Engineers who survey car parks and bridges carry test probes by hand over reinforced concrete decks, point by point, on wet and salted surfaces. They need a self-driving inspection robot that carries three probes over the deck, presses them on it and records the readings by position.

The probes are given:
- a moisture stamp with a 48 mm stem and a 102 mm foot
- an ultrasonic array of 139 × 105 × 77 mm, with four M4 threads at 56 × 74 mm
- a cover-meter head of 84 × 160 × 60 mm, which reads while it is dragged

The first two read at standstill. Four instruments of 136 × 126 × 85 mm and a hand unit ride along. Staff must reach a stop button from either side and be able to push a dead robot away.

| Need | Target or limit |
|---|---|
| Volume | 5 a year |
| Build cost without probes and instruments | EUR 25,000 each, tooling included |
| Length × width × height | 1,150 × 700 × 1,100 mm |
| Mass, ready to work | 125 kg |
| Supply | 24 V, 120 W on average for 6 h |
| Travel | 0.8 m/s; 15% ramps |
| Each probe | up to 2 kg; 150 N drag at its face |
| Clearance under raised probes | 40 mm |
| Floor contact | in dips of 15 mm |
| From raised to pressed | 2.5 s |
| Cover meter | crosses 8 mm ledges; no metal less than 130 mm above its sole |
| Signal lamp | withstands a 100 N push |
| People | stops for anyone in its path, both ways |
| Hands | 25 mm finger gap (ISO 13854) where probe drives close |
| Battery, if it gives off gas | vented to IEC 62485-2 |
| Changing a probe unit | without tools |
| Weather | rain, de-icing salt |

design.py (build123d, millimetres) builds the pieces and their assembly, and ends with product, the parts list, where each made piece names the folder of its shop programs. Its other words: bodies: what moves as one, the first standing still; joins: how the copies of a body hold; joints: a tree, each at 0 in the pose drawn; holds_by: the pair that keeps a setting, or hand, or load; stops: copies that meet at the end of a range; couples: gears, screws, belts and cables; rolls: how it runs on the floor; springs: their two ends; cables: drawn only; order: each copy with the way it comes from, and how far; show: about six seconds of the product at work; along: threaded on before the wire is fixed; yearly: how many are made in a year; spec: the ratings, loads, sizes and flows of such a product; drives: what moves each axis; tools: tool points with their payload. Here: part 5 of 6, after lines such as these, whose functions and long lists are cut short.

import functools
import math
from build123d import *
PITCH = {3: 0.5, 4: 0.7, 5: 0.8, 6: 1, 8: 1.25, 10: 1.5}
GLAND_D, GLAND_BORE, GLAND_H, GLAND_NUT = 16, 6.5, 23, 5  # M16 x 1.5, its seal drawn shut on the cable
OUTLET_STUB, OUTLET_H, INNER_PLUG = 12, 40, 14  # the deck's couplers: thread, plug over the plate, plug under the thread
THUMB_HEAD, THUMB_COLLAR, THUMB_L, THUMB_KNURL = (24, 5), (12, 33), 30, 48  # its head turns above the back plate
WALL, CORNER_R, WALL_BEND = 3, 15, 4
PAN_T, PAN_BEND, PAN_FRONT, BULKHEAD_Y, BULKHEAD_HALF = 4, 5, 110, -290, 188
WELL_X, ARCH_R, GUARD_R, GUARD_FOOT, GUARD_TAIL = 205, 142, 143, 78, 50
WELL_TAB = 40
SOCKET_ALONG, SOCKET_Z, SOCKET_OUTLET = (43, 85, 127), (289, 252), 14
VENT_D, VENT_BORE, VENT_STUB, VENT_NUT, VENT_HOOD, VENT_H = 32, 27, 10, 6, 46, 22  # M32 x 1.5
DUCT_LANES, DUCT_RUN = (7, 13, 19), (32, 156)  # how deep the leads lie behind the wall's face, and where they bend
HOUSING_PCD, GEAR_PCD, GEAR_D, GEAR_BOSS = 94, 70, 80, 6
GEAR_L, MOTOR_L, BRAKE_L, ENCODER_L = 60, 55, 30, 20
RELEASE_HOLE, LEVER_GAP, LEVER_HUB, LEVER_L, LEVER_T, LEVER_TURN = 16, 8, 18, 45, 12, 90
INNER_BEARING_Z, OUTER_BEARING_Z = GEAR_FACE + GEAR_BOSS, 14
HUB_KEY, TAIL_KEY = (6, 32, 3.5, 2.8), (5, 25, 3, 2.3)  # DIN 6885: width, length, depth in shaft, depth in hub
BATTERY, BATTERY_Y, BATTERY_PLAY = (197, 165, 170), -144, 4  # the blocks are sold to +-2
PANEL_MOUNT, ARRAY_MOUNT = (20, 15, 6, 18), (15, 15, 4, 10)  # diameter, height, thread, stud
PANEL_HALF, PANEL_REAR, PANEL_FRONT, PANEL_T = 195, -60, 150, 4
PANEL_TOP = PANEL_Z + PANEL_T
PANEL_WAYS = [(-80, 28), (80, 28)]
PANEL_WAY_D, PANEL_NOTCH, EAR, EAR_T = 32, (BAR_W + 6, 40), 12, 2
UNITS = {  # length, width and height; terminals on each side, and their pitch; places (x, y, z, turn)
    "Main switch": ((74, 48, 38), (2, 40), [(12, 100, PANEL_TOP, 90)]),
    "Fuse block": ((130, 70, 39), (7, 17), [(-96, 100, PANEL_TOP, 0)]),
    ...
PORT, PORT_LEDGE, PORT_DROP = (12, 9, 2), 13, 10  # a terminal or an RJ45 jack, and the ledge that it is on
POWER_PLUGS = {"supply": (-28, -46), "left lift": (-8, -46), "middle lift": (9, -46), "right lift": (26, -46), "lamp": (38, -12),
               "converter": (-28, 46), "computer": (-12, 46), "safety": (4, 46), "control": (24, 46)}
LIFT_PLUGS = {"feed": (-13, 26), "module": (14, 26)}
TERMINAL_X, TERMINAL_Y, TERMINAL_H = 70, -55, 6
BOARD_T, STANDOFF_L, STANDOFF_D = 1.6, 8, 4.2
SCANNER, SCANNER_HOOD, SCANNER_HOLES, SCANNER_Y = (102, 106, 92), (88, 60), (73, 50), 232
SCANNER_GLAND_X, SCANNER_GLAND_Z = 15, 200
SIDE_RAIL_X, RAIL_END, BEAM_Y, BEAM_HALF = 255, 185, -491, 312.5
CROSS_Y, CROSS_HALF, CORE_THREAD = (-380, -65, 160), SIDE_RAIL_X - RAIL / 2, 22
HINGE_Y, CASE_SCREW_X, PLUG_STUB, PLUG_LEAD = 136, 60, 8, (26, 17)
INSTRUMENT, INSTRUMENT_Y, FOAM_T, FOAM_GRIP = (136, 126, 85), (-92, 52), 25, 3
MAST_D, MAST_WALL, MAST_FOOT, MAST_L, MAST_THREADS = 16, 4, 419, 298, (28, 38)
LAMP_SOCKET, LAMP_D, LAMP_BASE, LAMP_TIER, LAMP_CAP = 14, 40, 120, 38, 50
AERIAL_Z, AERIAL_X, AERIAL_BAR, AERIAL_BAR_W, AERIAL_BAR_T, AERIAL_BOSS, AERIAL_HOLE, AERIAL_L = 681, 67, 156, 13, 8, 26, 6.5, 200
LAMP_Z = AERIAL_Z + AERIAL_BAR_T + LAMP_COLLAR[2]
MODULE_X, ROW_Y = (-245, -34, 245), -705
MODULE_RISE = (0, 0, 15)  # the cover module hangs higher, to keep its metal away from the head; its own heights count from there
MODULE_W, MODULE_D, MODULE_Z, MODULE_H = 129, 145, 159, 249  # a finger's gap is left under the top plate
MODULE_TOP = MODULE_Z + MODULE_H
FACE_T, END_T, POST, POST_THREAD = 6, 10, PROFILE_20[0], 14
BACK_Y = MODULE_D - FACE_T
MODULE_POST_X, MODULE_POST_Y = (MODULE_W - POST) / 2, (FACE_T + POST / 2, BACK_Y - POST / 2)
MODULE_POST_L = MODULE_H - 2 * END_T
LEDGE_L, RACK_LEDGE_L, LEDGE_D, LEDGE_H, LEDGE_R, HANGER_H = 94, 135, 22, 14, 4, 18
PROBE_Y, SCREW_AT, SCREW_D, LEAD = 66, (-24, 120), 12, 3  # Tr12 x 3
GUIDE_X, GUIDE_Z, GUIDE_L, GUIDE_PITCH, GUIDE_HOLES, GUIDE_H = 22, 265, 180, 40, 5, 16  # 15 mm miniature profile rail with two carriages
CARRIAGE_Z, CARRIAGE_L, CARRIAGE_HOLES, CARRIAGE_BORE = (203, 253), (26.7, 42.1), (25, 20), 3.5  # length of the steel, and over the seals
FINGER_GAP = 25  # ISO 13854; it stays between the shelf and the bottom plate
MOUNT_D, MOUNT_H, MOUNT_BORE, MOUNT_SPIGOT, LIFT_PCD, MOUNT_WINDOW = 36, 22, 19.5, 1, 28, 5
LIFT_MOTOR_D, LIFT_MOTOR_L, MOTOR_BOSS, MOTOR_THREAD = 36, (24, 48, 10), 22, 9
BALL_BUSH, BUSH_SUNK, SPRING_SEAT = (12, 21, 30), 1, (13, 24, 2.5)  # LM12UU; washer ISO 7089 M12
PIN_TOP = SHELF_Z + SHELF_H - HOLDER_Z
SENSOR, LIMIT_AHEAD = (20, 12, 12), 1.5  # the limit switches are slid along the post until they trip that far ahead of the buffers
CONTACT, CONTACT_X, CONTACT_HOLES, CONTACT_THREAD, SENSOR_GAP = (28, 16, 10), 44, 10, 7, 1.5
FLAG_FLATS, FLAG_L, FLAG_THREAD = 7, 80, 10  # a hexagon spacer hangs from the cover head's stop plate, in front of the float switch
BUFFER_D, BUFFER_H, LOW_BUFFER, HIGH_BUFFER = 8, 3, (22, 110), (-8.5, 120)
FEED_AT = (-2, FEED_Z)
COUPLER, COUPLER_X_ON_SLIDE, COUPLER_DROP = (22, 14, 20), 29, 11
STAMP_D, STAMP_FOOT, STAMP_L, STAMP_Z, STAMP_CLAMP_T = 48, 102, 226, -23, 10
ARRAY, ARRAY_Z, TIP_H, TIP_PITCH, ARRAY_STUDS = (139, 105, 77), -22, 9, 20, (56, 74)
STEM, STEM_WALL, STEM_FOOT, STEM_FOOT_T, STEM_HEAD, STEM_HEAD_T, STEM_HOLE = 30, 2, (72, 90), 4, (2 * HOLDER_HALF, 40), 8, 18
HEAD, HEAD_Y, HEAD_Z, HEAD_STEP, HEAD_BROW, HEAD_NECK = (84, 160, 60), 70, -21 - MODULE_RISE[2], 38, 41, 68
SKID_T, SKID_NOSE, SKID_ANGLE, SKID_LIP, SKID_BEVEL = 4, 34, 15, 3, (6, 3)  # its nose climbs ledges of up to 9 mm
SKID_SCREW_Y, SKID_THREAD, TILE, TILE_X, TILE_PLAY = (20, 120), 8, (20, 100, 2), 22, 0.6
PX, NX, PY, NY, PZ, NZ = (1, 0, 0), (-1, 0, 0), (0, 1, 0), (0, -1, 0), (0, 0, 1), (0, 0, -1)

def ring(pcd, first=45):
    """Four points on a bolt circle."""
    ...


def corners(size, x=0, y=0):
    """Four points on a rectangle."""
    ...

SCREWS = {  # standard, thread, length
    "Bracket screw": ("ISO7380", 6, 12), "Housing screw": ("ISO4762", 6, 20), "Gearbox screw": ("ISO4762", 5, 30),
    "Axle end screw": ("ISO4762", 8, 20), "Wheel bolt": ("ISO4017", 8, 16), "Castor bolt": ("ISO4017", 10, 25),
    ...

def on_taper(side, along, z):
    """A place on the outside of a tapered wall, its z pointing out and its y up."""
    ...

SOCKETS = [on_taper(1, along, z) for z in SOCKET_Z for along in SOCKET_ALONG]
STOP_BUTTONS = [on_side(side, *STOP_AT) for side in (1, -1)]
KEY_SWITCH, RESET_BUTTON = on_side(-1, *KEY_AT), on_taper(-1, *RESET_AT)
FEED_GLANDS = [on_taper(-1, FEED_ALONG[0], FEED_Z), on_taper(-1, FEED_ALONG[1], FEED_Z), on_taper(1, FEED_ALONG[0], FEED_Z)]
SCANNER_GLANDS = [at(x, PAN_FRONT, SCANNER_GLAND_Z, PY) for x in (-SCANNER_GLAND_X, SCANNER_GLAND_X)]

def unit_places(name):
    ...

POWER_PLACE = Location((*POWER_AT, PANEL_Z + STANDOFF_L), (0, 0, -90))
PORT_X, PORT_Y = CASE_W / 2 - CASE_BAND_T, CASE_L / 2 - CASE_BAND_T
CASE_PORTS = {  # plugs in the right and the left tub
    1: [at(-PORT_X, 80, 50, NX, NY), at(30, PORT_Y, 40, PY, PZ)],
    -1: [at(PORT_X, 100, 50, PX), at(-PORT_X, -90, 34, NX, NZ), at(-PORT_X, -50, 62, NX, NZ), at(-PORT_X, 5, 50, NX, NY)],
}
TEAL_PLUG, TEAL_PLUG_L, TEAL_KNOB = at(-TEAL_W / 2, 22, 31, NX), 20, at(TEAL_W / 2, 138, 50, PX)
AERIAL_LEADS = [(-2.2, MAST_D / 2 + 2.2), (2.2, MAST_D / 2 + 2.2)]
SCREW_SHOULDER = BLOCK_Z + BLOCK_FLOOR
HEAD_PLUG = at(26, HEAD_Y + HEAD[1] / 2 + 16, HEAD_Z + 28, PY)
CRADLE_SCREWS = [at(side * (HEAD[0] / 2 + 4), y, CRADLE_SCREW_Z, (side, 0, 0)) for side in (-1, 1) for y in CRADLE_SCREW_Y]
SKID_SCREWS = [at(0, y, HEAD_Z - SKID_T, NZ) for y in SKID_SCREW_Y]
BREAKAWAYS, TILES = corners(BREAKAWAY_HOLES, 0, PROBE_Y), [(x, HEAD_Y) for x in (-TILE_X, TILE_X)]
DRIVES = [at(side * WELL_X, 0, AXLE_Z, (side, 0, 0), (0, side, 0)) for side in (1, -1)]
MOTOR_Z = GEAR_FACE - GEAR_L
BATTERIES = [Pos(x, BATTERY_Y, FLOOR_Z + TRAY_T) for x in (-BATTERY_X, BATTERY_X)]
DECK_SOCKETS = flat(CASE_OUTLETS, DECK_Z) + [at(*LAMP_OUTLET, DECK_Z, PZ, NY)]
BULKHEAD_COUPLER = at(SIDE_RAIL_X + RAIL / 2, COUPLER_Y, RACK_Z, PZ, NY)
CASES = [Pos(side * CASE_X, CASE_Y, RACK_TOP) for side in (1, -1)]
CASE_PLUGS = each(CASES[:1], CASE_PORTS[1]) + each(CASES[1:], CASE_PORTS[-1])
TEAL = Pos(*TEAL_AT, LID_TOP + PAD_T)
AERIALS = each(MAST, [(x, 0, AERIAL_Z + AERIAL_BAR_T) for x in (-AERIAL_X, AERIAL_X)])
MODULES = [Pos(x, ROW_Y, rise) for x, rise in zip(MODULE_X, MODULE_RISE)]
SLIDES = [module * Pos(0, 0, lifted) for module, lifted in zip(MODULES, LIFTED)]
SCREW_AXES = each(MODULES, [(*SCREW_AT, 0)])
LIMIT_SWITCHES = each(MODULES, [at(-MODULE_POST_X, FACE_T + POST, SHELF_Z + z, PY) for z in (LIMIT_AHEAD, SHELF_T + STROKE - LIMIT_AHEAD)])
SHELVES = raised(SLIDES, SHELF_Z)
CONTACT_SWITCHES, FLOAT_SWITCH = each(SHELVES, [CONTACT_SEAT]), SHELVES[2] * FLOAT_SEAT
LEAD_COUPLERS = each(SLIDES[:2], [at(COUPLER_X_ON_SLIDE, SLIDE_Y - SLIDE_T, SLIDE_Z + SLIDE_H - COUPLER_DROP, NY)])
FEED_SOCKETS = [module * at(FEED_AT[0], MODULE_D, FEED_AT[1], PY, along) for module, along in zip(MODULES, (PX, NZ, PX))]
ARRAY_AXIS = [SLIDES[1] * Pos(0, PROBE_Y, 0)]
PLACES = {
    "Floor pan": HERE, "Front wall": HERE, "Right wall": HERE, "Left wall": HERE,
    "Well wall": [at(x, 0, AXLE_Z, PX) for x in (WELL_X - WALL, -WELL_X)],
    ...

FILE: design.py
# Cables

def cable(d, points, finish="black rubber", radius=None, bodies=()):
    """A cable along straights through the points, bent at each corner; bodies: what carries its first points."""
    points = [Vector(p) for p in points]
    bodies = [*bodies, *["chassis"] * len(points)]
    ways = [(b - a).normalized() for a, b in zip(points, points[1:])]
    turns = [0, *[math.tan(math.radians(a.get_angle(b)) / 2) for a, b in zip(ways, ways[1:])], 0]
    room = [(b - a).length / (s + t) if s + t else math.inf for a, b, s, t in zip(points, points[1:], turns, turns[1:])]
    knots = [(bodies[0], points[0], ways[0])]
    for k in range(1, len(points) - 1):
        reach = min(radius or 3.6 * d, room[k - 1], room[k]) * turns[k]
        knots += [(bodies[k], points[k] - ways[k - 1] * reach, ways[k - 1]), (bodies[k], points[k] + ways[k] * reach, ways[k])]
    knots.append((bodies[len(points) - 1], points[-1], ways[-1]))
    knots = knots[:1] + [b for a, b in zip(knots, knots[1:]) if (b[1] - a[1]).length > 0.5]
    return {"d": d, "finish": finish, "through": [[body, [round(v, 2) for v in p], [round(v, 4) for v in way]] for body, p, way in knots]}


def spot(place, x=0, y=0, z=0):
    return (place * Pos(x, y, z)).position


def terminal(name, number, side, copy=0):
    (_, width, height), (count, pitch), _ = UNITS[name]
    return spot(unit_places(name)[copy], (number - (count - 1) / 2) * pitch, side * (width - PORT_LEDGE) / 2, height - PORT_DROP - PORT[2])

def power_plug(name, pin=0):
    return spot(POWER_PLACE, POWER_PLUGS[name][0] + pin * 4, POWER_PLUGS[name][1], BOARD_T)


def lift_plug(k, name):
    return spot(PLACES["Lift board"][k], *LIFT_PLUGS[name], BOARD_T)


def pole(battery, side, y=0):
    return spot(BATTERIES[battery], side * TERMINAL_X, TERMINAL_Y + y, BATTERY[2] + TERMINAL_H)


def under_deck(name, k=0, x=0):
    return spot(PLACES[name][k], x, 0, -OUTLET_STUB - INNER_PLUG)


def above(point, z):
    return Vector(point.X, point.Y, z)


def link(d, colour, a, b, z, *via):
    """From a to b at the height z. An end is a terminal that the cable leaves upright, or the points of its way from there."""
    a, b = [[end] if isinstance(end, Vector) else [Vector(p) for p in end] for end in (a, b)]
    a, b = [way + [above(way[-1], z)] * (len(way) == 1 or (above(way[-2], z) - above(way[-1], z)).length < 0.01) for way in (a, b)]
    return cable(d, [*a, *[(x, y, z) for x, y in via], *b[::-1]], f"{colour} rubber")


def behind(place, depth, run, x=0, y=0):
    """From the back of a fitting in the wall, straight in."""
    return spot(place, x, y, -depth), spot(place, x, y, -depth - run)


def contacts(place, x=0, y=0):
    return behind(place, 47, 18, x, y)


def stop_lead(k):
    """From the rear end of a stop button's contact block."""
    return [spot(STOP_BUTTONS[k], (2 * k - 1) * run, 5, -40) for run in (19, 32)]


def wall_socket(k, step=0):
    """From its side outlet along the wall to the nose; it steps up or down to pass its neighbours."""
    z, way = SOCKETS[k].position.Z + step, Vector(-20, step)
    return [spot(SOCKETS[k], p.X, p.Y, -SOCKET_OUTLET) for p in (way.normalized() * GLAND_D / 2, way)[:1 + bool(step)]] + [spot(on_taper(1, DUCT_RUN[1], z), z=-SOCKET_OUTLET)]


def charger_inlet(y):
    return [spot(SOCKETS[0], run, y, -SOCKET_OUTLET) for run in (GLAND_D / 2 - 0.5, 20)]


def duct(side, lane):
    """Through the right (1) or the left duct, toward the nose."""
    return [tuple(spot(on_taper(side, along, 0), z=-DUCT_LANES[lane]))[:2] for along in DUCT_RUN]


def into_plug(plug, run):
    reach, height = PLUG_LEAD
    return spot(plug, 0, reach + run, height), spot(plug, 0, reach, height)


def through_way(k, x, y, low):
    """Up through one of the panel's cable ways."""
    way = Vector(PANEL_WAYS[1 - k][0] + (1 - 2 * k) * x, PANEL_WAYS[1 - k][1] + y)
    return above(way, low), above(way, PANEL_TOP)


def from_drive(k, stage):
    z, x, y = {"motor": (MOTOR_Z - MOTOR_L / 2, 5, -4), "brake": (MOTOR_Z - MOTOR_L - BRAKE_L / 2, -3, -7), "encoder": (MOTOR_Z - MOTOR_L - BRAKE_L - ENCODER_L / 2, -7, 0)}[stage]
    start = spot(DRIVES[k], 0, GEAR_D / 2, z)
    return start, above(start, 192), *through_way(k, x, y, 236)


def from_scanner(k):
    """The safety outputs and the field select come by the right gland, the ranges by the left one."""
    gland = SCANNER_GLANDS[1 - k]
    return spot(gland, z=SCANNER_Y - SCANNER[1] / 2 - PAN_FRONT), spot(gland, z=-45), *through_way(k, 0, 7, SCANNER_GLAND_Z)


def from_module(k):
    """From a module's socket through its gland; the bow is slack to lift the module off its pins."""
    gland, plug, side = FEED_GLANDS[k], FEED_SOCKETS[k], 1 if k == 2 else -1
    bow = [*into_plug(plug, 62)[::-1], (-152, -530, 240), (-185, -490, 240)] if k == 1 else [*into_plug(plug, 56)[::-1], (side * 218, -492, 218)]
    return *bow, spot(gland, z=GLAND_H + (28 if k == 1 else 55)), spot(gland, z=-36)


def hull_cables():
    """Only the batteries' own leads lie under the battery lid."""
    return [
        # Battery and main switch
        link(8, "red", pole(0, 1), pole(1, -1), 281),
        link(8, "red", pole(0, -1), terminal("Main switch", 0, 1), 316, (-60, 22)),
        link(8, "black", pole(1, 1), terminal("Fuse block", 3, -1), 339),
        link(8, "red", terminal("Main switch", 1, 1), terminal("Fuse block", 5, 1), 318),
        link(4, "red", charger_inlet(2.5), terminal("Fuse block", 6, -1), 306, (236, -143), (187, -13)),
        link(4, "black", charger_inlet(-2.5), terminal("Fuse block", 3, 1), 310, (227, -95), (186, 5)),
        # Wheels' rail, through both contactors
        link(8, "red", terminal("Main switch", 1, -1), terminal("Contactor", 2, 1), 335, (-10, 100)),
        link(8, "red", terminal("Contactor", 2, -1), terminal("Contactor", 2, -1, 1), 338),
        link(8, "red", terminal("Contactor", 2, 1, 1), terminal("Fuse block", 4, 1), 339, (30, 125)),
        link(11, "black", terminal("Fuse block", 0, -1), terminal("Servo amplifier", 2, 1), 327),
        link(11, "black", terminal("Fuse block", 4, -1), terminal("Servo amplifier", 0, 1, 1), 338, (-35, 25)),
        link(7, "orange", from_drive(0, "motor"), terminal("Servo amplifier", 1, 1, 1), 306),
        link(7, "orange", from_drive(1, "motor"), terminal("Servo amplifier", 1, -1), 306),
        link(4, "grey", from_drive(0, "encoder"), terminal("Servo amplifier", 3, 1, 1), 297),
        link(4, "grey", from_drive(1, "encoder"), terminal("Servo amplifier", 3, -1), 297),
        # Lifts' rail, through both contactors
        link(4, "red", terminal("Fuse block", 5, -1), terminal("Contactor", 1, 1), 323),
        link(4, "red", terminal("Contactor", 1, -1), terminal("Contactor", 1, -1, 1), 328),
        link(3, "red", terminal("Contactor", 1, 1, 1), power_plug("supply", 2), 325),
        link(5, "grey", power_plug("left lift"), lift_plug(0, "feed"), 339, (222, -41), *duct(1, 0)),
        link(5, "grey", power_plug("middle lift"), lift_plug(1, "feed"), 329, (227, -44), *duct(1, 0)),
        link(5, "grey", power_plug("right lift"), lift_plug(2, "feed"), 318, (207, -16), *duct(1, 0)),
        link(6.5, "grey", lift_plug(0, "module"), from_module(0), 230),
        link(6.5, "grey", lift_plug(1, "module"), from_module(1), 241),
        link(6.5, "grey", lift_plug(2, "module"), from_module(2), 268),
        # Control rail
        link(4, "red", terminal("Fuse block", 1, -1), contacts(KEY_SWITCH, 14, 5), 322),
        link(3, "red", contacts(KEY_SWITCH, -14, 5), power_plug("supply", -2), 288, (-48, 160)),
        link(3, "black", terminal("Fuse block", 6, 1), power_plug("supply", -1), 307),
        link(3, "black", terminal("Fuse block", 1, 1), power_plug("supply", 1), 314, (-90, 142)),
        link(4, "black", power_plug("safety"), terminal("Safety relay", 5, 1), 334, *duct(1, 1)),
        link(4, "black", terminal("Safety relay", 6, -1), terminal("Network switch", 4, 1), 306),
        link(4, "black", power_plug("computer"), terminal("Computer", 2, 1), 334, *duct(1, 0)),
        link(4, "black", power_plug("converter"), terminal("Instrument converter", 1, 1), 323, *duct(1, 0)),
        # Stop circuit
        link(4, "yellow", stop_lead(0), terminal("Safety relay", 4, 1), 308, *duct(1, 1)),
        link(4, "yellow", stop_lead(1), terminal("Safety relay", 1, -1), 310, *duct(-1, 0)),
        link(4, "yellow", contacts(RESET_BUTTON), terminal("Safety relay", 0, -1), 308),
        link(4, "yellow", contacts(KEY_SWITCH, 0, -5), terminal("Safety relay", 1, 1), 320, *duct(-1, 1)),
        link(6, "yellow", from_scanner(0), terminal("Safety relay", 2, 1), 315, (199, -39), *duct(1, 1), (96, -272)),
        link(4, "yellow", terminal("Contactor", 0, -1), terminal("Safety relay", 3, 1), 339, (-200, -38), *duct(-1, 1)),
        link(4, "yellow", terminal("Contactor", 0, -1, 1), terminal("Safety relay", 5, -1), 322, (193, -12), *duct(1, 1)),
        link(5, "yellow", terminal("Servo amplifier", 0, -1), terminal("Safety relay", 0, 1), 314, (-196, -27), *duct(-1, 1)),
        link(5, "yellow", terminal("Servo amplifier", 0, -1, 1), terminal("Safety relay", 6, 1), 329, (199, -41), *duct(1, 1)),
        link(4, "grey", from_drive(0, "brake"), terminal("Safety relay", 3, -1), 339, (199, -35), *duct(1, 1)),
        link(4, "grey", from_drive(1, "brake"), terminal("Safety relay", 2, -1), 322, (-213, -46), *duct(-1, 0)),
        # Data
        link(5, "grey", power_plug("control"), terminal("Computer", 0, 1), 308, (231, -51), *duct(1, 0), (32, -280)),
        link(4, "grey", terminal("Servo amplifier", 0, 1), terminal("Computer", 3, 1), 325, (-201, -41), *duct(-1, 1)),
        link(4, "grey", terminal("Servo amplifier", 3, 1), terminal("Servo amplifier", 2, 1, 1), 312, (-11, 85)),
        link(5, "blue", terminal("Computer", 4, -1), terminal("Network switch", 0, -1), 309),
        link(5, "blue", terminal("Safety relay", 4, -1), terminal("Network switch", 2, 1), 309),
        link(5, "blue", from_scanner(1), terminal("Network switch", 0, 1), 330, (-207, -50), *duct(-1, 1)),
        link(4, "blue", wall_socket(1, -14), terminal("Network switch", 3, 1), 334),
        link(4, "blue", wall_socket(2), terminal("Network switch", 4, -1), 315),
        link(4, "blue", wall_socket(3, -14), terminal("Computer", 1, 1), 271, (94, -387)),
        link(4, "blue", wall_socket(4, 14), terminal("Computer", 4, 1), 316, (134, -251)),
        link(4, "blue", wall_socket(5), terminal("Computer", 3, -1), 261, (120, -372)),
        # Plugged in under the deck, each with a loop that lets the deck rise 150 mm
        link(4, "white", power_plug("lamp"), under_deck("Lamp plug"), 313, (218, 4), *duct(1, 0), (84, -453)),
        link(4, "black", terminal("Instrument converter", 1, -1), under_deck("Deck plug", 0, -3), 298, (-63, -394), (-39, -378)),
        link(4, "black", terminal("Instrument converter", 0, -1), under_deck("Deck plug", 1, -3), 294, (58, -489), (77, -468)),
        link(5, "blue", terminal("Network switch", 1, -1), under_deck("Deck plug", 0, 3), 308, (38, -491), (-1, -481)),
        link(5, "blue", terminal("Network switch", 2, -1), under_deck("Deck plug", 1, 3), 311, (-61, -294)),
        link(3, "black", terminal("Computer", 2, -1), under_deck("Aerial socket", 0), 290, (62, -362)),
        link(3, "black", terminal("Computer", 1, -1), under_deck("Aerial socket", 1), 281, (75, -398)),
    ]


def lift_cables(k, slide):
    """The socket's leads: motor with encoder, two limit switches, and the switches on the slide by loops that roll."""
    module, (x, z), side, high = MODULES[k], FEED_AT, -MODULE_POST_X - 7.5, MODULE_TOP - END_T - FINGER_GAP - 2

    def within(*points):
        return [spot(module, *p) for p in points]

    def to_socket(lane, left, level, y=129.4, drop=0):
        """Along the top, behind the cheek and round the motor."""
        return within((left, 92, level), (0, 92, level), (0, y - 11.4, level), (x + lane, y, level - 12), (x + lane, y, z - drop), (x + lane, BACK_Y - 2, z - drop))

    contact, trip = spot(CONTACT_SWITCHES[k], -CONTACT[0] / 2, 4, CONTACT[2] / 2), spot(FLOAT_SWITCH, -CONTACT[0] / 2, 4, CONTACT[2] / 2)
    low, lower = contact.Z - 26 - MODULE_RISE[k], trip.Z - 15 - MODULE_RISE[k]
    loop = [contact, contact - Vector(0, 0, 14), *within((30, 18, low), (-34, 18, low), (-34, 18, high - 30), (-36, 31, high), (side + 4, 31, high))]
    trip_loop = [trip, trip + Vector(9, 0, 0), *within((61.5, 31, lower), (38, 31, lower), (26, 22, lower), (-39, 22, lower), (-39, 22, high - 34), (-42, 35, high - 9), (side + 5, 35, high - 9))]
    return [
        cable(4, within((x + 2, BACK_Y - 2, z + 3), (x + 2, 122, z + 3), (x + 3, 102, 320), (x + 3, 95, 350), (SCREW_AT[0] + 12.4, SCREW_AT[1] - 12.4, 350))),
        *[cable(2.5, [spot(switch, -7.5, 0, SENSOR[2]), spot(switch, -7.5, 0, SENSOR[2] + run), *within((side, FACE_T + POST + SENSOR[2] + run, level)), *to_socket(lane, side, level)])
          for switch, run, lane, level in zip(LIMIT_SWITCHES[2 * k:], (16, 10), (-4.5, -1.7), (high - 6, high - 3))],
        cable(2.5, [*loop, *to_socket(5.5, side + 4, high)], bodies=[slide] * 3),
        *[cable(2.5, [*trip_loop, *to_socket(5.5, side + 5, high - 9, 126, 4)], bodies=[slide] * 5)] * (slide == "cover slide"),
    ]


def aerial_lead(k):
    side, (x, y), top = 2 * k - 1, AERIAL_LEADS[k], spot(PLACES["Aerial socket"][k], z=OUTLET_H / 2)
    foot = spot(AERIALS[k], z=-16)
    return cable(4, [foot, above(foot, 642), (side * 18, BEAM_Y + y, 610), (x, BEAM_Y + y, 585), (x, BEAM_Y + y, 448), (side * 3 + 6, -467, 434), above(top, 405), top], radius=40)


def case_cable(k, plug, crown):
    """Thick supply and data cables: from the deck over the cases' near corners and down to the plugs."""
    start = spot(DECK_SOCKETS[k], z=OUTLET_H)
    return cable(12, [start, above(start, 430), *crown, *into_plug(CASE_PLUGS[plug], 122)], "dark grey rubber", radius=110)


def instrument_leads():
    """From each plug straight across to the nearest instrument, and from one instrument to the other."""
    gaps = [PORT_X - INSTRUMENT[0] / 2, PORT_Y - INSTRUMENT_Y[1] - INSTRUMENT[1] / 2]
    links = [[spot(case, 0, y + side * INSTRUMENT[1] / 2, 60) for y, side in zip(INSTRUMENT_Y, (1, -1))] for case in CASES]
    return [cable(6, ends) for ends in [behind(plug, PLUG_STUB, gaps[k == 1] - PLUG_STUB) for k, plug in enumerate(CASE_PLUGS)] + links]


def probe_leads():
    stamp, array = spot(SLIDES[0], 0, PROBE_Y, STAMP_Z + STAMP_L + 8), spot(ARRAY_AXIS[0], z=ARRAY_Z + ARRAY[2] + 8)
    head, teal, half = SLIDES[2] * HEAD_PLUG, TEAL * TEAL_PLUG, COUPLER[0] / 2
    service_loop = [(281, -492, 160), (222, -440, 180), (176, -400, 232), (240, -410, 268), spot(BULKHEAD_COUPLER, 9, 12, -85)]  # 50 mm for the lift's way down
    return [
        cable(3, [stamp, stamp + Vector(0, 0, 60), spot(LEAD_COUPLERS[0], -8, 6, 44), spot(LEAD_COUPLERS[0], -8, 6, COUPLER[1])], radius=30, bodies=["moisture probe"] + ["moisture slide"] * 3),
        cable(3, [*[spot(LEAD_COUPLERS[0], half + run, y, z) for run, y, z in ((0, -4, 7), (9, -4, 7), (45, -20, 24))], (-140, -622, 235), (-112, -615, 250), (-108, -600, 473), (-165, -600, 517), (-255, -600, 495), (-290, -600, 445), (-200, -580, 429), (-240, -500, 412),
                  *into_plug(CASE_PLUGS[4], 90)], radius=90, bodies=["moisture slide"] * 3),
        cable(5, [array, spot(SHELVES[1], 0, PROBE_Y, 55), spot(LEAD_COUPLERS[1], -8, -6, 36), spot(LEAD_COUPLERS[1], -8, -6, COUPLER[1])], radius=30, bodies=["ultrasound probe"] + ["ultrasound slide"] * 3),
        cable(5, [spot(LEAD_COUPLERS[1], -8, 4, COUPLER[1]), spot(LEAD_COUPLERS[1], -8, 4, 40), (-18, -630, 480), (-95, -585, 575), (-205, -495, 555), (-216, -480, 402), (-250, -430, 416), *into_plug(CASE_PLUGS[3], 50)], radius=110, bodies=["ultrasound slide"] * 2),
        cable(3, [spot(teal, z=TEAL_PLUG_L), spot(teal, z=TEAL_PLUG_L + 18), (-254, -420, 570), (-256, -330, 510), *into_plug(CASE_PLUGS[5], 30)], radius=60),
        cable(10, [head.position, spot(head, z=62), *service_loop, spot(BULKHEAD_COUPLER, 9, 12, -15)], radius=40, bodies=["cover probe"] * 2),
        cable(10, [spot(BULKHEAD_COUPLER, 9, 12, 15), spot(BULKHEAD_COUPLER, 9, 12, 56), (258, -370, 392), (256, -263, 416), (274, -140, 391), (274, -50, 394), (250, 20, 404), (236, 65, 422), into_plug(CASE_PLUGS[1], 0)[1]], "dark grey rubber", radius=120),
    ]


def harness():
    return [
        *hull_cables(), *[lead for k, lift in enumerate(LIFTS) for lead in lift_cables(k, f"{lift} slide")], *probe_leads(), *instrument_leads(), aerial_lead(0), aerial_lead(1),
        cable(5, [(0, BEAM_Y, LAMP_Z + LAMP_SOCKET), (0, BEAM_Y, 392), (-5, -461, 392), *into_plug(DECK_SOCKETS[2], 22)], "white rubber"),
        case_cable(0, 0, [(15, -412, 590), (15, -270, 604)]), case_cable(1, 2, [(-8, -385, 570), (-12, -230, 592)]),
    ]


# Product

LIFTS = ("moisture", "ultrasound", "cover")
SIDES = (("right", WELL_X), ("left", -WELL_X))


def copies(*names, x=None, where=lambda p: True):
    """Names of the copies; with x, only those of the drive or module that stands there."""
    reach = WELL_X if x in (WELL_X, -WELL_X) else MODULE_W / 2 + 20
    return [f"{name}-{k + 1}" for name in names for k, place in enumerate(PLACES[name]) if (x is None or abs(place.position.X - x) < reach) and where(place.position)]


def made(material, finish, *names, **more):
    return {name: {"folder": name.lower().replace(" ", "_"), "material": material, "finish": finish, **more} for name in names}


def bought(title, *names, **more):
    return {name: {"bought": title, **more} for name in names}


def unit(title, parts, threads=()):
    """The parts of one bought unit: name, material, finish, grams."""
    return {name: {"bought": title, "material": material, "finish": finish, "grams": grams, **({"threads": threads[name]} if name in threads else {})} for name, material, finish, grams in parts}


def thread(male, d, start, end, pitch=None):
    return {"male": male, "d": d, "pitch": pitch or PITCH[d], "from": list(start), "to": list(end)}


def along_z(male, d, start, end, pitch=None, points=((0, 0),)):
    return [thread(male, d, (x, y, start), (x, y, end), pitch) for x, y in points]


def rubber_mount(name, size, grams):
    d, height, screw, stud = size
    return bought(f"rubber buffer {d} x {height}, two M{screw} studs", name, material="rubber NR", finish="black rubber", grams=grams,
                  threads=along_z(True, screw, 0, -stud) + along_z(True, screw, height, height + stud))


AL, SHEET, STAINLESS, RED = "aluminium 6061-T6", "aluminium 5052-H32", "stainless steel 303", "#d01420 paint"
CASE_GREY = "#333b3e plastic"
SWITCH_NECK, RING_NUT = along_z(True, 22, 0, -12, 1.5), along_z(False, 22, -WALL, -13, 1.5)
PIECES = {
    **made(SHEET, RED, "Floor pan", "Front wall", "Right wall", "Left wall", "Well wall", "Right mudguard", "Left mudguard"),
    **made(SHEET, "black paint", "Edge band", "Scanner bracket"),
    **made(SHEET, "aluminium", "Deck", "Battery tray", "Battery bar", "Panel", "Nose panel", "Hatch", "Battery lid", "Cheek", "Screw shield", "Arm shield"),
    **made(AL, "aluminium", "Cleat", "Drive bracket", "Bearing housing", "Bearing spacer", "Pillar", "Battery pillar", "Rack ledge", "Mast post", "Mast arm", "Lamp collar", "Front plate", "Back plate", "Top plate", "Bottom plate",
           "Guard frame", "Ledge", "Hanger", "Lower hanger", "Nose tie", "Slide plate", "Nut arm", "Shelf", "Bearing block", "Motor mount", "Stamp clamp", "Cradle head"),
    **made("aluminium 6063-T6", "aluminium", "Cross rail", "Middle cross rail", "Front cross rail", "Side rail", "Left side rail", "Beam", "Upright", "Middle upright", "Module post"),
    **made(AL, "black paint", "Aerial bar", threads=along_z(False, MAST_D, 0, AERIAL_BAR_T, 1.5)),
    **made(AL, RED, "Stem foot", "Stem tube", "Stem head"),
    **made(STAINLESS, "stainless steel", "Wheel shaft", "Hub", "Lead screw", "Coupling"), **made(STAINLESS, "stainless steel", "Ledge pin", "Rack pin", folder="ledge_pin"),
    **made("bearing steel 100Cr6", "chrome", "Guide pin", "Array pin"),
    **made("structural steel S355", "zinc steel", "Mast tube", threads=along_z(True, MAST_D, 0, MAST_THREADS[0], 1.5) + along_z(True, MAST_D, MAST_L, MAST_L - MAST_THREADS[1], 1.5)),
    **made("stainless steel 304", "stainless steel", "Stay", "Left stay", "Stop plate", "Light spring", "Array spring"),
    **made("acetal (POM)", "white plastic", "Lead nut"),
    **made("PA12", "black plastic", "Cradle", "Skid"), **made("foam", "black rubber", "Foam", "Pad", "Hatch gasket", "Deck gasket", "Battery lid gasket"), **made("FR4", "green plastic", "Power board", "Lift board"),

    **{name: {"bought": f"{standard} M{d}x{length}", "finish": "stainless steel"} for name, (standard, d, length) in SCREWS.items()},
    **bought("ISO7380 M6x16", "Cleat screw", "Band screw", finish="blackened steel"),
    **bought("ISO7040 M6", "Scanner bracket nut", "Panel mount nut", "Nose mount nut", "Stay nut"), **bought("ORING 7x1.5", "Cleat ring", material="rubber EPDM"), **bought("ISO10511 M4", "Array nut"), **bought("ISO7040 M10", "Castor nut"),
    **bought("ISO4035 M16x1.5", "Mast nut"), **bought("ISO4035 M6x0.75", "Aerial nut", "Aerial socket nut"), **bought("ISO4035 M8", "Lock nut"), **bought("ISO7089 M10", "Castor washer"),
    **bought("ISO7089 M8", "Wheel washer"), **bought("ISO7089 M12", "Spring seat", finish="stainless steel"),
    **bought("button head screw M5 x 25, polyamide", "Cradle screw", material="PA6", finish="black plastic", grams=0.7, threads=along_z(True, 5, 0, -SCREWS["Cradle screw"][2])),
    **bought("socket cap screw M3 x 25, polyamide, breaks at about 300 N", "Breakaway screw", material="PA6", finish="black plastic", grams=0.3, threads=along_z(True, 3, 0, -SCREWS["Breakaway screw"][2])),
    **bought("countersunk screw M4 x 10, polyamide", "Skid screw", material="PA6", finish="black plastic", grams=0.2, threads=along_z(True, 4, -2.5, -SCREWS["Skid screw"][2])),
    **bought("ISO4032 M3", "Breakaway nut", finish="stainless steel"),
    **bought("wear tile 100 x 20 x 2, alumina ceramic 96%", "Wear tile", material="ceramic", finish="white plastic", grams=15),
    **bought("hexagon spacer M4 x 80, 7 across flats, tapped at both ends, steel", "Flag", material="mild steel", finish="zinc steel", grams=25,
             threads=along_z(False, 4, 0, -FLAG_THREAD) + along_z(False, 4, -FLAG_L, FLAG_THREAD - FLAG_L)),
    **bought("hooded vent M32 x 1.5 with sealing ring and insect mesh, IP44, 4 cm2 free", "Vent", material="PA6", finish="black plastic", grams=16, threads=along_z(True, VENT_D, 0, -VENT_STUB, 1.5)),
    **bought("lock nut M32 x 1.5, polyamide", "Vent nut", material="PA6", finish="black plastic", grams=3, threads=along_z(False, VENT_D, 0, VENT_NUT, 1.5)),
    **bought("slotted cable duct 40 x 20 with cover, self-adhesive, 100 long", "Cable duct", material="PVC", finish="grey plastic", grams=15),
    **bought("ISO2338 4x16", "Heel dowel"), **bought("STANDOFF M3x8", "Power board standoff", "Lift board standoff"),
    **bought("CLINCH M6", "Nose nut"), **bought(f"FOOT {BUFFER_D}x{BUFFER_H}", "Low buffer", "High buffer"),
    **bought("BEARING 6005", "Axle bearing outer ring", "Axle bearing inner ring"), **bought("BEARING 608", "Screw bearing outer ring", "Screw bearing inner ring"),
    **bought("large washer ISO7093 M6, 18 x 1.6", "Case washer", material="mild steel", finish="zinc steel", grams=2.8),
    **bought("sealing washer 6 x 18 x 2, EPDM", "Case seal", material="rubber EPDM", finish="black rubber", grams=0.6),
    **bought("self-adhesive foam strip 25 x 6, 150 long", "Battery strip", material="foam", finish="black rubber", grams=3),
    **bought("self-adhesive foam strip 6 x 3, 100 long", "Battery packing", material="foam", finish="black rubber", grams=0.25),
    **bought("slide-in slot nut for profile 30, slot 8, M6, 24 long", "Beam nut", material="mild steel", finish="zinc steel", grams=13, threads=along_z(False, 6, 1.6, -5)),
    **bought("hardened washer DIN6340 M6, 17 x 3", "Upright washer", material="steel C45", finish="zinc steel", grams=4.6),
    **bought("hardened washer DIN6340 M8, 23 x 4", "Hub washer", material="steel C45", finish="zinc steel", grams=11),
    **{name: {"bought": f"parallel key DIN6885 A {key[0]} x {key[0]} x {key[1]}, steel C45", "material": "steel C45", "finish": "bright steel", "grams": grams}
       for name, key, grams in (("Tail key", TAIL_KEY, 4.7), ("Hub key", HUB_KEY, 8.7))},
    **bought("hammer nut with spring leaf for profile 30, slot 8, M6", "Upright nut", material="mild steel", finish="zinc steel", grams=3.4, threads=along_z(False, 6, 1.6, -4.2)),
    **bought("end cap for profile 30", "End cap", material="PA6", finish="light grey plastic", grams=2.5),
    **bought("hammer nut for profile 30, slot 8, M6", "Cross rail nut", "Side rail nut", material="mild steel", finish="zinc steel", grams=3.2, threads=along_z(False, 6, 1.6, -4.2)),
    **bought("hammer nut with spring leaf for profile 20, slot 6, M4", "Post nut", material="mild steel", finish="zinc steel", grams=1.2, threads=along_z(False, 4, 1.3, -3.1)),
    **bought("knurled thumb screw M6 x 30, with a collar 33 long, head 24 x 5, turned to order", "Thumb screw", material="stainless steel 303", finish="stainless steel", grams=52, threads=along_z(True, 6, 0, -THUMB_L)),
    **bought("radial shaft seal DIN3760 A 25 x 40 x 7, NBR", "Shaft seal", material="rubber NBR", finish="black rubber", grams=8),
    **bought("linear ball bearing LM12UU, 12 x 21 x 30, sealed", "Pin bush", material="bearing steel 100Cr6", finish="bright steel", grams=32),
    **bought("flanged plain bush 8 x 10 x 5.5, flange 15, plastic", "Foot bush", material="PA6", finish="dark grey plastic", grams=0.5),
    **rubber_mount("Panel mount", PANEL_MOUNT, 20), **rubber_mount("Nose mount", PANEL_MOUNT, 20), **rubber_mount("Array mount", ARRAY_MOUNT, 7),
    **{name: {"bought": f"open grommet for a {hole} mm hole in {plate} mm plate", "material": "rubber EPDM", "finish": "black rubber", "grams": grams}
       for name, hole, plate, grams in (("Panel grommet", PANEL_WAY_D, PANEL_T, 4), ("Lever grommet", RELEASE_HOLE, PAN_T, 2), ("Foot grommet", STEM_HOLE, STEM_FOOT_T, 2), ("Head grommet", STEM_HOLE, STEM_HEAD_T, 3))},
    **bought("push-in grommet for an 8 mm bore and a 5 mm cable", "Mast grommet", material="rubber EPDM", finish="light grey rubber", grams=0.5),
    **bought("cable gland M16 x 1.5, for cables of 5 to 10", "Gland", material="PA6", finish="black plastic", grams=7, threads=along_z(True, GLAND_D, 0, -9, 1.5)),
    **bought("lock nut M16 x 1.5 for glands and sockets", "Panel nut", "Deck nut", material="brass", finish="nickel", grams=5, threads=along_z(False, GLAND_D, 0, GLAND_NUT, 1.5)),
    **bought("IP67 panel socket M16 with blue cap and side outlet, data", "Blue socket", material="PA6", finish="#1f4fb8 plastic", grams=18, threads=along_z(True, GLAND_D, 0, -18, 1.5)),
    **bought("IP67 panel socket M16 with black cap and side outlet, charger inlet 24 V 10 A", "Black socket", material="PA6", finish="black plastic", grams=22, threads=along_z(True, GLAND_D, 0, -18, 1.5)),
    **bought("IP67 panel coupler M16 with a straight plug on each side, 12 V 5 A and Ethernet", "Deck plug", material="PA6", finish="black plastic", grams=42, threads=along_z(True, GLAND_D, 0, -OUTLET_STUB, 1.5)),
    **bought("IP67 panel coupler M16 with an elbow plug and a straight one, 4 poles", "Lamp plug", material="PA6", finish="black plastic", grams=37, threads=along_z(True, GLAND_D, 0, -OUTLET_STUB, 1.5)),
    **bought("sealed SMA bulkhead coupler with two plugs", "Aerial socket", material="brass", finish="nickel", grams=10, threads=along_z(True, 6, 0, -OUTLET_STUB, 0.75)),
    **unit("push button 22 mm, one contact 24 V 10 A", [("Reset button", "PA6", "black plastic", 18), ("Reset cap", "PA6", "#1f4fb8 plastic", 4), ("Reset contacts", "PA6", "dark grey plastic", 32)],
           threads={"Reset button": SWITCH_NECK, "Reset contacts": RING_NUT}),
    **unit("emergency stop button 22 mm, two contacts 24 V 10 A", [("Stop button", "PA6", "black plastic", 18), ("Stop head", "PA6", "#d81e1e plastic", 12), ("Stop contacts", "PA6", "dark grey plastic", 32)],
           threads={"Stop button": SWITCH_NECK, "Stop contacts": RING_NUT}),
    **unit("key switch 22 mm, off, on and sprung override, two contacts 24 V 10 A", [("Key switch", "PA6", "black plastic", 25), ("Key", "brass", "nickel", 20), ("Key contacts", "PA6", "dark grey plastic", 32)],
           threads={"Key switch": SWITCH_NECK, "Key contacts": RING_NUT}),
    **unit("safety laser scanner 24 V 8 W, 270 degrees, switched fields, range data by Ethernet", [("Scanner", "aluminium", "#f0c000 paint", 950), ("Scanner hood", "PC", "black plastic", 250)],
           threads={"Scanner": along_z(False, 5, 0, -8, points=corners(SCANNER_HOLES))}),

    **unit("brushless servo motor 24 V 250 W 3000 rpm with planetary gearbox 40:1, encoder, and brake with latching hand release and monitor switch",
           [("Wheel gearbox", "steel", "bright steel", 1500), ("Gearbox output", "steel", "bright steel", 150), ("Wheel motor", "aluminium", "black paint", 1150),
            ("Wheel brake", "steel", "zinc steel", 440), ("Brake lever", "steel", "#d81e1e plastic", 50), ("Wheel encoder", "PA6", "black plastic", 70)], threads={"Wheel gearbox": along_z(False, 5, 0, -12, points=ring(GEAR_PCD, 0))}),
    **unit("pneumatic wheel 3.00-4, 260 x 85, block tread, steel rim", [("Rim", "mild steel", "zinc steel", 620), ("Tyre", "rubber", "#9a9d98 rubber", 950)]),
    **unit("swivel castor for 135 kg, grey tyre 160 x 40 on an aluminium disc, plate 140 x 110", [("Castor plate", "mild steel", "zinc steel", 620), ("Castor fork", "mild steel", "zinc steel", 950),
                                                           ("Castor disc", "aluminium", "aluminium", 420), ("Castor tyre", "rubber", "#5a6064 rubber", 480)]),
    **unit("battery switch with circuit breaker 32 V 80 A, shaft and sealed door handle", [("Main switch", "PA6", "black plastic", 140), ("Main switch handle", "PA6", "#d81e1e plastic", 20)]),
    **bought("sealed lead battery 12 V 40 Ah with sunk handles", "Battery", material="ABS", finish="dark grey plastic", grams=13500),
    **{name: {"bought": title, "material": "aluminium", "finish": finish, "grams": grams} for name, title, finish, grams in (
        ("Computer", "fanless computer 24 V 25 W with Ethernet, CAN, RS-485, WLAN and four digital outputs 24 V 0.5 A, PNP", "black paint", 750),
        ("Servo amplifier", "servo amplifier 24 V, 15 A, 30 A peak, with safe torque off, soft start, logic supply and encoder output", "blue paint", 240),
        ("Safety relay", "programmable safety relay 24 V with speed monitor, reset and feedback inputs, six safe outputs 2 A", "yellow plastic", 420),
        ("Instrument converter", "isolated converter 24 V to 12 V 60 W", "aluminium", 220), ("Network switch", "Ethernet switch 24 V 4 W, eight ports", "dark grey paint", 250),
        ("Contactor", "two-pole DC contactor 24 V 80 A, with mirror contact", "grey plastic", 380),
        ("Fuse block", "split fuse block 32 V 100 A with return bar and blade fuses of 30, 30, 15, 10 and 10 A", "black plastic", 320))},

    **bought("bow handle 200 mm, polyamide", "Bow handle", material="PA6-GF30", finish="black plastic", grams=110),
    **bought("hook-and-loop strap 16 mm", "Rail tie", material="fabric", finish="black fabric", grams=4),
    **bought("hook-and-loop strap 14 mm", "Mast tie", material="fabric", finish="black fabric", grams=2),
    **bought("bulkhead coupler, 8 poles, with foot", "Bulkhead coupler", material="zinc", finish="black plastic", grams=45),
    **unit("instrument case 500 x 200 x 185 with aluminium frame", [
        ("Right case tub", "ABS", CASE_GREY, 840), ("Left case tub", "ABS", CASE_GREY, 840), ("Case lid", "ABS", CASE_GREY, 620), ("Tub band", "aluminium", "aluminium", 180), ("Lid band", "aluminium", "aluminium", 180),
        ("Case handle", "mild steel", "chrome", 130), ("Case hinge", "mild steel", "chrome", 45), ("Case latch", "mild steel", "chrome", 60)],
        threads={name: [thread(False, GLAND_D, spot(port), spot(port, z=-4), 1.5) for port in CASE_PORTS[which]] for name, which in (("Right case tub", 1), ("Left case tub", -1))}),
    **bought("panel socket M16 with elbow plug", "Case plug", material="PA6", finish="black plastic", grams=30, threads=along_z(True, GLAND_D, 0, -PLUG_STUB, 1.5)),
    **bought("test instrument 12 V 10 W with battery", "Instrument", material="ABS", finish="light grey plastic", grams=2200),
    **unit("moisture meter, hand unit, 12 V 3 W", [("Teal top", "ABS", "#0a9a96 plastic", 450), ("Teal base", "ABS", "#23282a plastic", 650)]),
    **bought("WLAN rod aerial 2.4 GHz on a bulkhead socket", "Rod aerial", material="ABS", finish="#5c6062 plastic", grams=28, threads=along_z(True, 6, 0, -16, 0.75)),
    **bought("WLAN whip aerial 2.4 GHz on a bulkhead socket", "Whip aerial", material="ABS", finish="black plastic", grams=24, threads=along_z(True, 6, 0, -16, 0.75)),
    **unit("LED signal tower 40 mm, 24 V 3 W, three tiers", [("Lamp base", "PC", "#c4c2bc plastic", 90), ("Green tier", "PC", "#1c9a50 plastic", 25), ("Amber tier", "PC", "#f09a18 plastic", 25),
                                                             ("Red tier", "PC", "#d42020 plastic", 25), ("Lamp cap", "PC", "white plastic", 20)], threads={"Lamp base": along_z(False, MAST_D, 0, LAMP_SOCKET, 1.5)}),

    **bought("IP67 panel socket M16, 12 poles 3 A, potted leads, with elbow plug", "Feed socket", material="PA6", finish="black plastic", grams=35, threads=along_z(True, GLAND_D, 0, -PLUG_STUB, 1.5)),
    **unit("profile rail miniature 15, 180 long, with two standard carriages of 4.61 kN, stainless", [("Guide rail", "stainless steel 420", "stainless steel", 191), ("Carriage", "stainless steel 420", "stainless steel", 59)],
           threads={"Carriage": along_z(False, 3, GUIDE_H, GUIDE_H - 4, points=[(z, x) for x, z in corners(CARRIAGE_HOLES)])}),
    **unit("DC motor 24 V 25 W with planetary gearbox 5:1, 600 rpm, 0.4 N m, and encoder",
           [("Lift gearbox", "steel", "bright steel", 130), ("Lift motor shaft", "steel", "bright steel", 4), ("Lift motor", "steel", "zinc steel", 190), ("Lift encoder", "PA6", "black plastic", 12)],
           threads={"Lift gearbox": along_z(False, 3, 0, MOTOR_THREAD, points=ring(LIFT_PCD))}),
    **bought("inductive proximity switch 24 V, PNP, IP67, 3 mm on all metals", "Limit switch", material="PBT-GF30", finish="black plastic", grams=8),
    **bought("inductive proximity switch 24 V, PNP, IP67, 3.5 mm, 28 x 16 x 10", "Contact switch", "Float switch", material="PBT-GF30", finish="black plastic", grams=12),
    **bought("coaxial coupler in a block", "Lead coupler", material="PA6", finish="#2080d0 plastic", grams=14),
    **bought("microwave moisture probe, stamp form", "Stamp probe", material="aluminium", finish="stainless steel", grams=750),
    **unit("ultrasonic shear-wave array, 24 dry-contact elements", [("Array body", "ABS", "black plastic", 950), ("Array tips", "steel", "bright steel", 150)],
           threads={"Array body": along_z(False, 4, ARRAY[2], ARRAY[2] - 12, points=corners(ARRAY_STUDS))}),
    **bought("eddy-current cover meter head", "Cover head", material="ABS", finish="#f58a10 plastic", grams=520,
             threads=[thread(False, 5, spot(screw, z=-12), spot(screw, z=-27)) for screw in CRADLE_SCREWS]
             + [thread(False, 4, spot(screw, z=-SKID_T), spot(screw, z=-SKID_T - SKID_THREAD)) for screw in SKID_SCREWS]),
}


def in_turn(first, second, how):
    """Joins the copies of the first piece, in equal shares, to those of the second."""
    a, b = copies(*first), copies(*second)
    return [[name, b[k * len(b) // len(a)], how] for k, name in enumerate(a)]


HULL_SEAMS = [("Floor pan-1", other) for other in ("Front wall-1", "Right wall-1", "Left wall-1", "Well wall-1", "Well wall-2")] + [("Right wall-1", "Left wall-1")] + [
    seam for wall, guard, well in (("Right wall-1", "Right mudguard-1", "Well wall-1"), ("Left wall-1", "Left mudguard-1", "Well wall-2"))
    for seam in ((wall, "Front wall-1"), (wall, guard), (guard, well), (well, "Front wall-1"))]
JOINS = [
    *[[a, b, "weld"] for a, b in HULL_SEAMS], ["Stem tube-1", "Stem foot-1", "weld"], ["Stem tube-1", "Stem head-1", "weld"],
    *[join for first, second in (
        (["Axle bearing inner ring"], ["Wheel shaft"]), (["Shaft seal"], ["Bearing housing"]),
        (["Rack pin"], ["Rack ledge"]), (["Ledge pin"], ["Ledge"]), (["Foot bush"], ["Bottom plate"]),
        (["Power board standoff"], ["Panel"]), (["Lift board standoff"], ["Nose panel"]), (["Nose nut"], ["Left wall"]), (["Instrument"], ["Foam"]),
        (["End cap"], ["Beam"]), (["Mast grommet"], ["Mast tube"]), (["Heel dowel"], ["Slide plate"]),
    ) for join in in_turn(first, second, "press")],
    *in_turn(["Pin bush"], ["Shelf"], "glue"),  # retaining compound
    ["Hatch gasket-1", "Hatch-1", "glue"], ["Battery lid gasket-1", "Battery lid-1", "glue"], ["Deck gasket-1", "Deck-1", "glue"],
    *in_turn(["Wear tile"], ["Skid"], "glue"), *in_turn(["Cable duct"], ["Right wall", "Left wall"], "glue"),
    *in_turn(["Low buffer"], ["Bottom plate"], "glue"), *in_turn(["High buffer"], ["Bearing block"], "glue"), *in_turn(["Foam"], ["Right case tub", "Left case tub"], "glue"),
    *in_turn(["Battery strip"], ["Battery bar"], "glue"), *[[strip, seat, "glue"] for strip, seat in zip(copies("Battery packing"), ["Battery tray-1"] * 2 + copies("Battery pillar"))],
    ["Pad-1", "Case lid-2", "glue"],
    ["Teal base-1", "Pad-1", "glue"],  # hook-and-loop tape
    ["Stamp probe-1", "Stamp clamp-1", "clamp"],
    *in_turn(["Mast tie"], ["Mast tube"], "tie"), ["Rail tie-1", "Side rail-1", "tie"],
]

WHEEL = ("Wheel shaft", "Axle bearing inner ring", "Tail key", "Hub key", "Gearbox output", "Hub", "Hub washer", "Axle end screw", "Rim", "Tyre", "Wheel washer", "Wheel bolt")
SPINDLE = ("Lead screw", "Screw bearing inner ring", "Lock nut", "Coupling", "Set screw", "Lift motor shaft")
SLIDE = ("Carriage", "Carriage screw", "Slide plate", "Nut arm", "Arm screw", "Lead nut", "Nut screw", "Shelf", "Shelf screw", "Heel dowel", "Pin bush", "Spring seat",
         "Contact switch", "Float switch", "Contact switch screw", "Lead coupler", "Lead coupler screw")
PROBE = ("Guide pin", "Array pin", "Stop plate", "Pin screw", "Flag", "Flag screw", "Light spring", "Array spring", "Stamp clamp", "Stamp clamp screw", "Stamp probe", "Array body", "Array tips", "Array mount", "Array nut",
         "Stem foot", "Stem tube", "Stem head", "Stem screw", "Foot grommet", "Head grommet",
         "Cover head", "Cradle", "Cradle screw", "Cradle head", "Breakaway screw", "Breakaway nut", "Skid", "Skid screw", "Wear tile")
PROBE_FACES = (("Stamp probe-1", STAMP_Z), ("Array tips-1", ARRAY_Z - TIP_H), ("Cover head-1", HEAD_Z - SKID_T))  # and their height in the module with the lift at the bottom

def put(names, way, travel, **which):
    """One step; several names go in together, such as the touching parts of one bought unit."""
    names = copies(*([names] if isinstance(names, str) else names), **which)
    return [{"put": names, "from": list(way), "travel": travel}] if names else []


def along(name, travel, sense=1, **which):
    """Copies that come along their own axes: a step for each direction."""
    steps = {}
    for copy in copies(name, **which):
        way = Plane(PLACES[name][int(copy.rsplit("-", 1)[1]) - 1]).z_dir * sense
        steps.setdefault(tuple(round(v, 5) + 0.0 for v in way), []).append(copy)
    return [{"put": names, "from": list(way), "travel": travel} for way, names in steps.items()]


def screws(*names, **which):
    return [step for name in names for step in along(name, SCREWS[name][2] + 25, **which)]


def group(name, way, travel, *steps):
    """Built aside, then put in as one."""
    return [{"group": name, "steps": [step for part in steps for step in part]}, {"put": [f"@{name}"], "from": list(way), "travel": travel}]


def drive_order(side, x):
    out, back, key = ((1, 0, 0), (-1, 0, 0), PY) if x > 0 else ((-1, 0, 0), (1, 0, 0), NY)
    bearing, middle = ("Axle bearing inner ring", "Axle bearing outer ring"), WELL_X + (INNER_BEARING_Z + OUTER_BEARING_Z) / 2
    return [
        *put("Drive bracket", back, 20, x=x), *screws("Bracket screw", x=x),
        *group(f"{side} drive", out, 200,
               put("Bearing housing", out, 60, x=x),
               group(f"{side} axle", back, 110, put("Wheel shaft", out, 20, x=x), put(bearing, out, 80, x=x, where=lambda p: abs(p.X) > middle),
                     put("Bearing spacer", back, 65, x=x), put(bearing, back, 55, x=x, where=lambda p: abs(p.X) < middle)),
               put("Shaft seal", out, 60, x=x), put("Tail key", key, 10, x=x),
               put(("Wheel gearbox", "Gearbox output", "Wheel motor", "Wheel brake", "Wheel encoder"), back, 45, x=x), screws("Gearbox screw", x=x)),
        *screws("Housing screw", x=x), *put("Hub key", key, 10, x=x), *put("Hub", out, 55, x=x), *put("Hub washer", out, 15, x=x), *screws("Axle end screw", x=x),
        *put(("Rim", "Tyre"), out, 100, x=x), *put("Wheel washer", out, 45, x=x), *screws("Wheel bolt", x=x),
        *put("Lever grommet", PY, 12, x=x), *put("Brake lever", PY, 100, x=x),
    ]


def probe_order(k, x):
    pins = [*put(("Guide pin", "Array pin"), PZ, 20, x=x), *put(("Light spring", "Array spring"), PZ, PIN_TOP, x=x), *put("Spring seat", PZ, PIN_TOP, x=x)]
    nuts = [{"put": [nut], "path": [[0, 0, -8], [0, math.copysign(20, y - PROBE_Y), 0]]} for nut, (_, y) in zip(copies("Breakaway nut"), BREAKAWAYS)]
    return [
        [put("Stamp clamp", PZ, 20), put("Stamp probe", NZ, 110), screws("Stamp clamp screw"), pins],
        [put(("Array body", "Array tips"), PZ, 20), put("Array mount", PZ, 20),
         group("stem", PZ, 20, put("Stem foot", PZ, 10), put("Stem tube", PZ, 10), put("Stem head", PZ, 10), put("Foot grommet", NZ, 12), put("Head grommet", PZ, 15), screws("Stem screw")), put("Array nut", PZ, 20), pins],
        [put("Cradle", PZ, 20), put("Cradle head", PZ, 15), screws("Breakaway screw"), nuts, put("Cover head", NZ, 30), screws("Cradle screw"),
         group("skid", NZ, 15, put("Skid", PZ, 10), put("Wear tile", NZ, 10)), screws("Skid screw"), pins],
    ][k]


def module_order(k, lift, x):
    front, rear = (lambda p: p.Y < ROW_Y + MODULE_D / 2), (lambda p: p.Y > ROW_Y + MODULE_D / 2)
    left, right = (lambda p: front(p) and p.X < x), (lambda p: front(p) and p.X > x)
    rear_left, rear_right = (lambda p: rear(p) and p.X < x), (lambda p: rear(p) and p.X > x)
    middle = SCREW_SHOULDER + 1 + MODULE_RISE[k]
    low, high = (lambda p: p.Z < middle), (lambda p: p.Z > middle)
    bearing = ("Screw bearing inner ring", "Screw bearing outer ring")

    def posts(row):
        return [*put("Module post", PZ, 20, x=x, where=row), *screws("Post screw", x=x, where=lambda p: row(p) and low(p)), *put("Post nut", PZ, MODULE_POST_L, x=x, where=row)]

    def fitted_post(name, row, *steps):
        return [*group(f"{lift} {name} post", PZ, 20, put("Module post", PZ, 10, x=x, where=row), put("Post nut", PZ, MODULE_POST_L, x=x, where=row), *steps),
                *screws("Post screw", x=x, where=lambda p: row(p) and low(p))]

    def ledge(level, which):
        return group(f"{lift} {level} ledge", NY, 20, put("Ledge", PZ, 10, x=x, where=which), put("Ledge pin", PZ, 20, x=x, where=which))

    nut, nut_on = group(f"{lift} nut", NZ, 72, put("Nut arm", PZ, 10, x=x), put("Lead nut", NZ, 25, x=x), screws("Nut screw", x=x))
    stop_plate = put("Stop plate", PZ, 10, x=x)
    if copies("Flag", x=x):
        stop_plate = group(f"{lift} stop plate", PZ, FLAG_L + 10, stop_plate, put("Flag", NZ, 10), screws("Flag screw"))
    steps = [
        put("Back plate", PY, 10, x=x), put("Guide rail", NY, 15, x=x), screws("Guide screw", x=x), *[[{"put": [carriage], "from": list(PZ), "travel": GUIDE_L}] for carriage in copies("Carriage", x=x)],
        group(f"{lift} lift", NY, 40,
              put("Lead screw", PZ, 10, x=x),
              group(f"{lift} block", PZ, 40, put("Bearing block", PZ, 20, x=x), put(bearing, PZ, 25, x=x, where=low), put(bearing, PZ, 20, x=x, where=high)),
              put("Lock nut", PZ, 25, x=x), put("Coupling", PZ, 15, x=x), put("Motor mount", PZ, 35, x=x), put(("Lift gearbox", "Lift motor shaft", "Lift motor", "Lift encoder"), PZ, 25, x=x),
              screws("Lift motor screw", "Set screw", x=x), put("High buffer", NZ, 10, x=x),
              [nut, {**nut_on, "lead": LEAD, "at": list(spot(SCREW_AXES[k]))}],
              group(f"{lift} slide plate", NY, 30, put("Slide plate", PZ, 10, x=x), put("Heel dowel", NY, 12, x=x)), screws("Arm screw", x=x)),
        screws("Block screw", "Carriage screw", x=x), put("Lead coupler", NY, 15, x=x), screws("Lead coupler screw", x=x),
        group(f"{lift} shelf", NY, 20, put("Shelf", PZ, 10, x=x), along("Pin bush", BALL_BUSH[2] + 6, x=x), put(("Contact switch", "Float switch"), NY, 15, x=x), screws("Contact switch screw", x=x)), screws("Shelf screw", x=x),
        group(f"{lift} frame", NZ, MODULE_H, put("Bottom plate", PZ, 10, x=x), put("Foot bush", PZ, 15, x=x), put("Low buffer", PZ, 10, x=x),
              posts(rear_left), put("Screw shield", NY, 10, x=x), screws("Shield screw", x=x, where=rear_left),
              fitted_post("shield", rear_right, put("Arm shield", NX, 10, x=x), screws("Shield screw", x=x, where=rear_right)),
              fitted_post("switch", left, put("Limit switch", PY, 15, x=x), screws("Limit switch screw", x=x)), posts(right)),
        screws("Face screw", x=x, where=rear), put("Guard frame", NZ, 10, x=x), screws("Guard screw", x=x),
        group(f"{lift} probe", NZ, 200, *probe_order(k, x)), stop_plate, screws("Pin screw", x=x), put("Top plate", PZ, 20, x=x),
        screws("Post screw", x=x, where=high), put("Front plate", NY, 15, x=x), screws("Face screw", x=x, where=front), along("Cheek", 10, x=x), screws("Cheek screw", x=x),
        ledge("lower", low), ledge("upper", high), screws("Ledge screw", x=x), put(("Lower hanger", "Hanger"), PY, 15, x=x), screws("Hanger screw", x=x), put("Feed socket", PY, 15, x=x),
    ]
    built, _ = group(f"{lift} module", PZ, 0, *steps)
    return [built, {"put": [f"@{lift} module"], "path": [[0, 0, HANGER_H + 4], [0, -150, 0]]}, *put("Thumb screw", PZ, 45, x=x)]


def case_order(tub, x):
    which = {"where": lambda p: p.X * x > 0}
    return [
        *group(f"{tub.lower()} with plugs", PZ, 20, put((tub, "Tub band"), PZ, 10, **which), along("Case plug", 15, **which)),
        *put("Case seal", PZ, 130, **which), *put("Case washer", PZ, 130, **which), *along("Case screw", 140, **which), *put("Foam", PZ, 130, **which), *put("Instrument", PZ, 130, **which),
        *put(("Case lid", "Lid band", "Case handle", "Case hinge", "Case latch"), PZ, 50, **which),
    ]


def in_nose(p):
    return p.Y < BATTERY_Y


def at_middle_rail(p):
    return abs(p.Y - CROSS_Y[1]) < 1


def cross_rail(name, y):
    return group(name.lower(), PZ, 35, put(name, PZ, 10), put("Cross rail nut", PX, 2 * CROSS_HALF, where=lambda p: abs(p.Y - y) < 1))


ORDER = [
    *put("Floor pan", PZ, 10), *put("Well wall", PX, 20, x=WELL_X), *put("Well wall", NX, 20, x=-WELL_X), *put("Front wall", PY, WELL_TAB + 10),
    *put("Right mudguard", PX, 20), *put("Left mudguard", NX, 20), *put("Right wall", PX, 90), *put("Left wall", NX, 90), *put("Nose nut", PY, 15),
    *[step for side, x in SIDES for step in drive_order(side, x)],
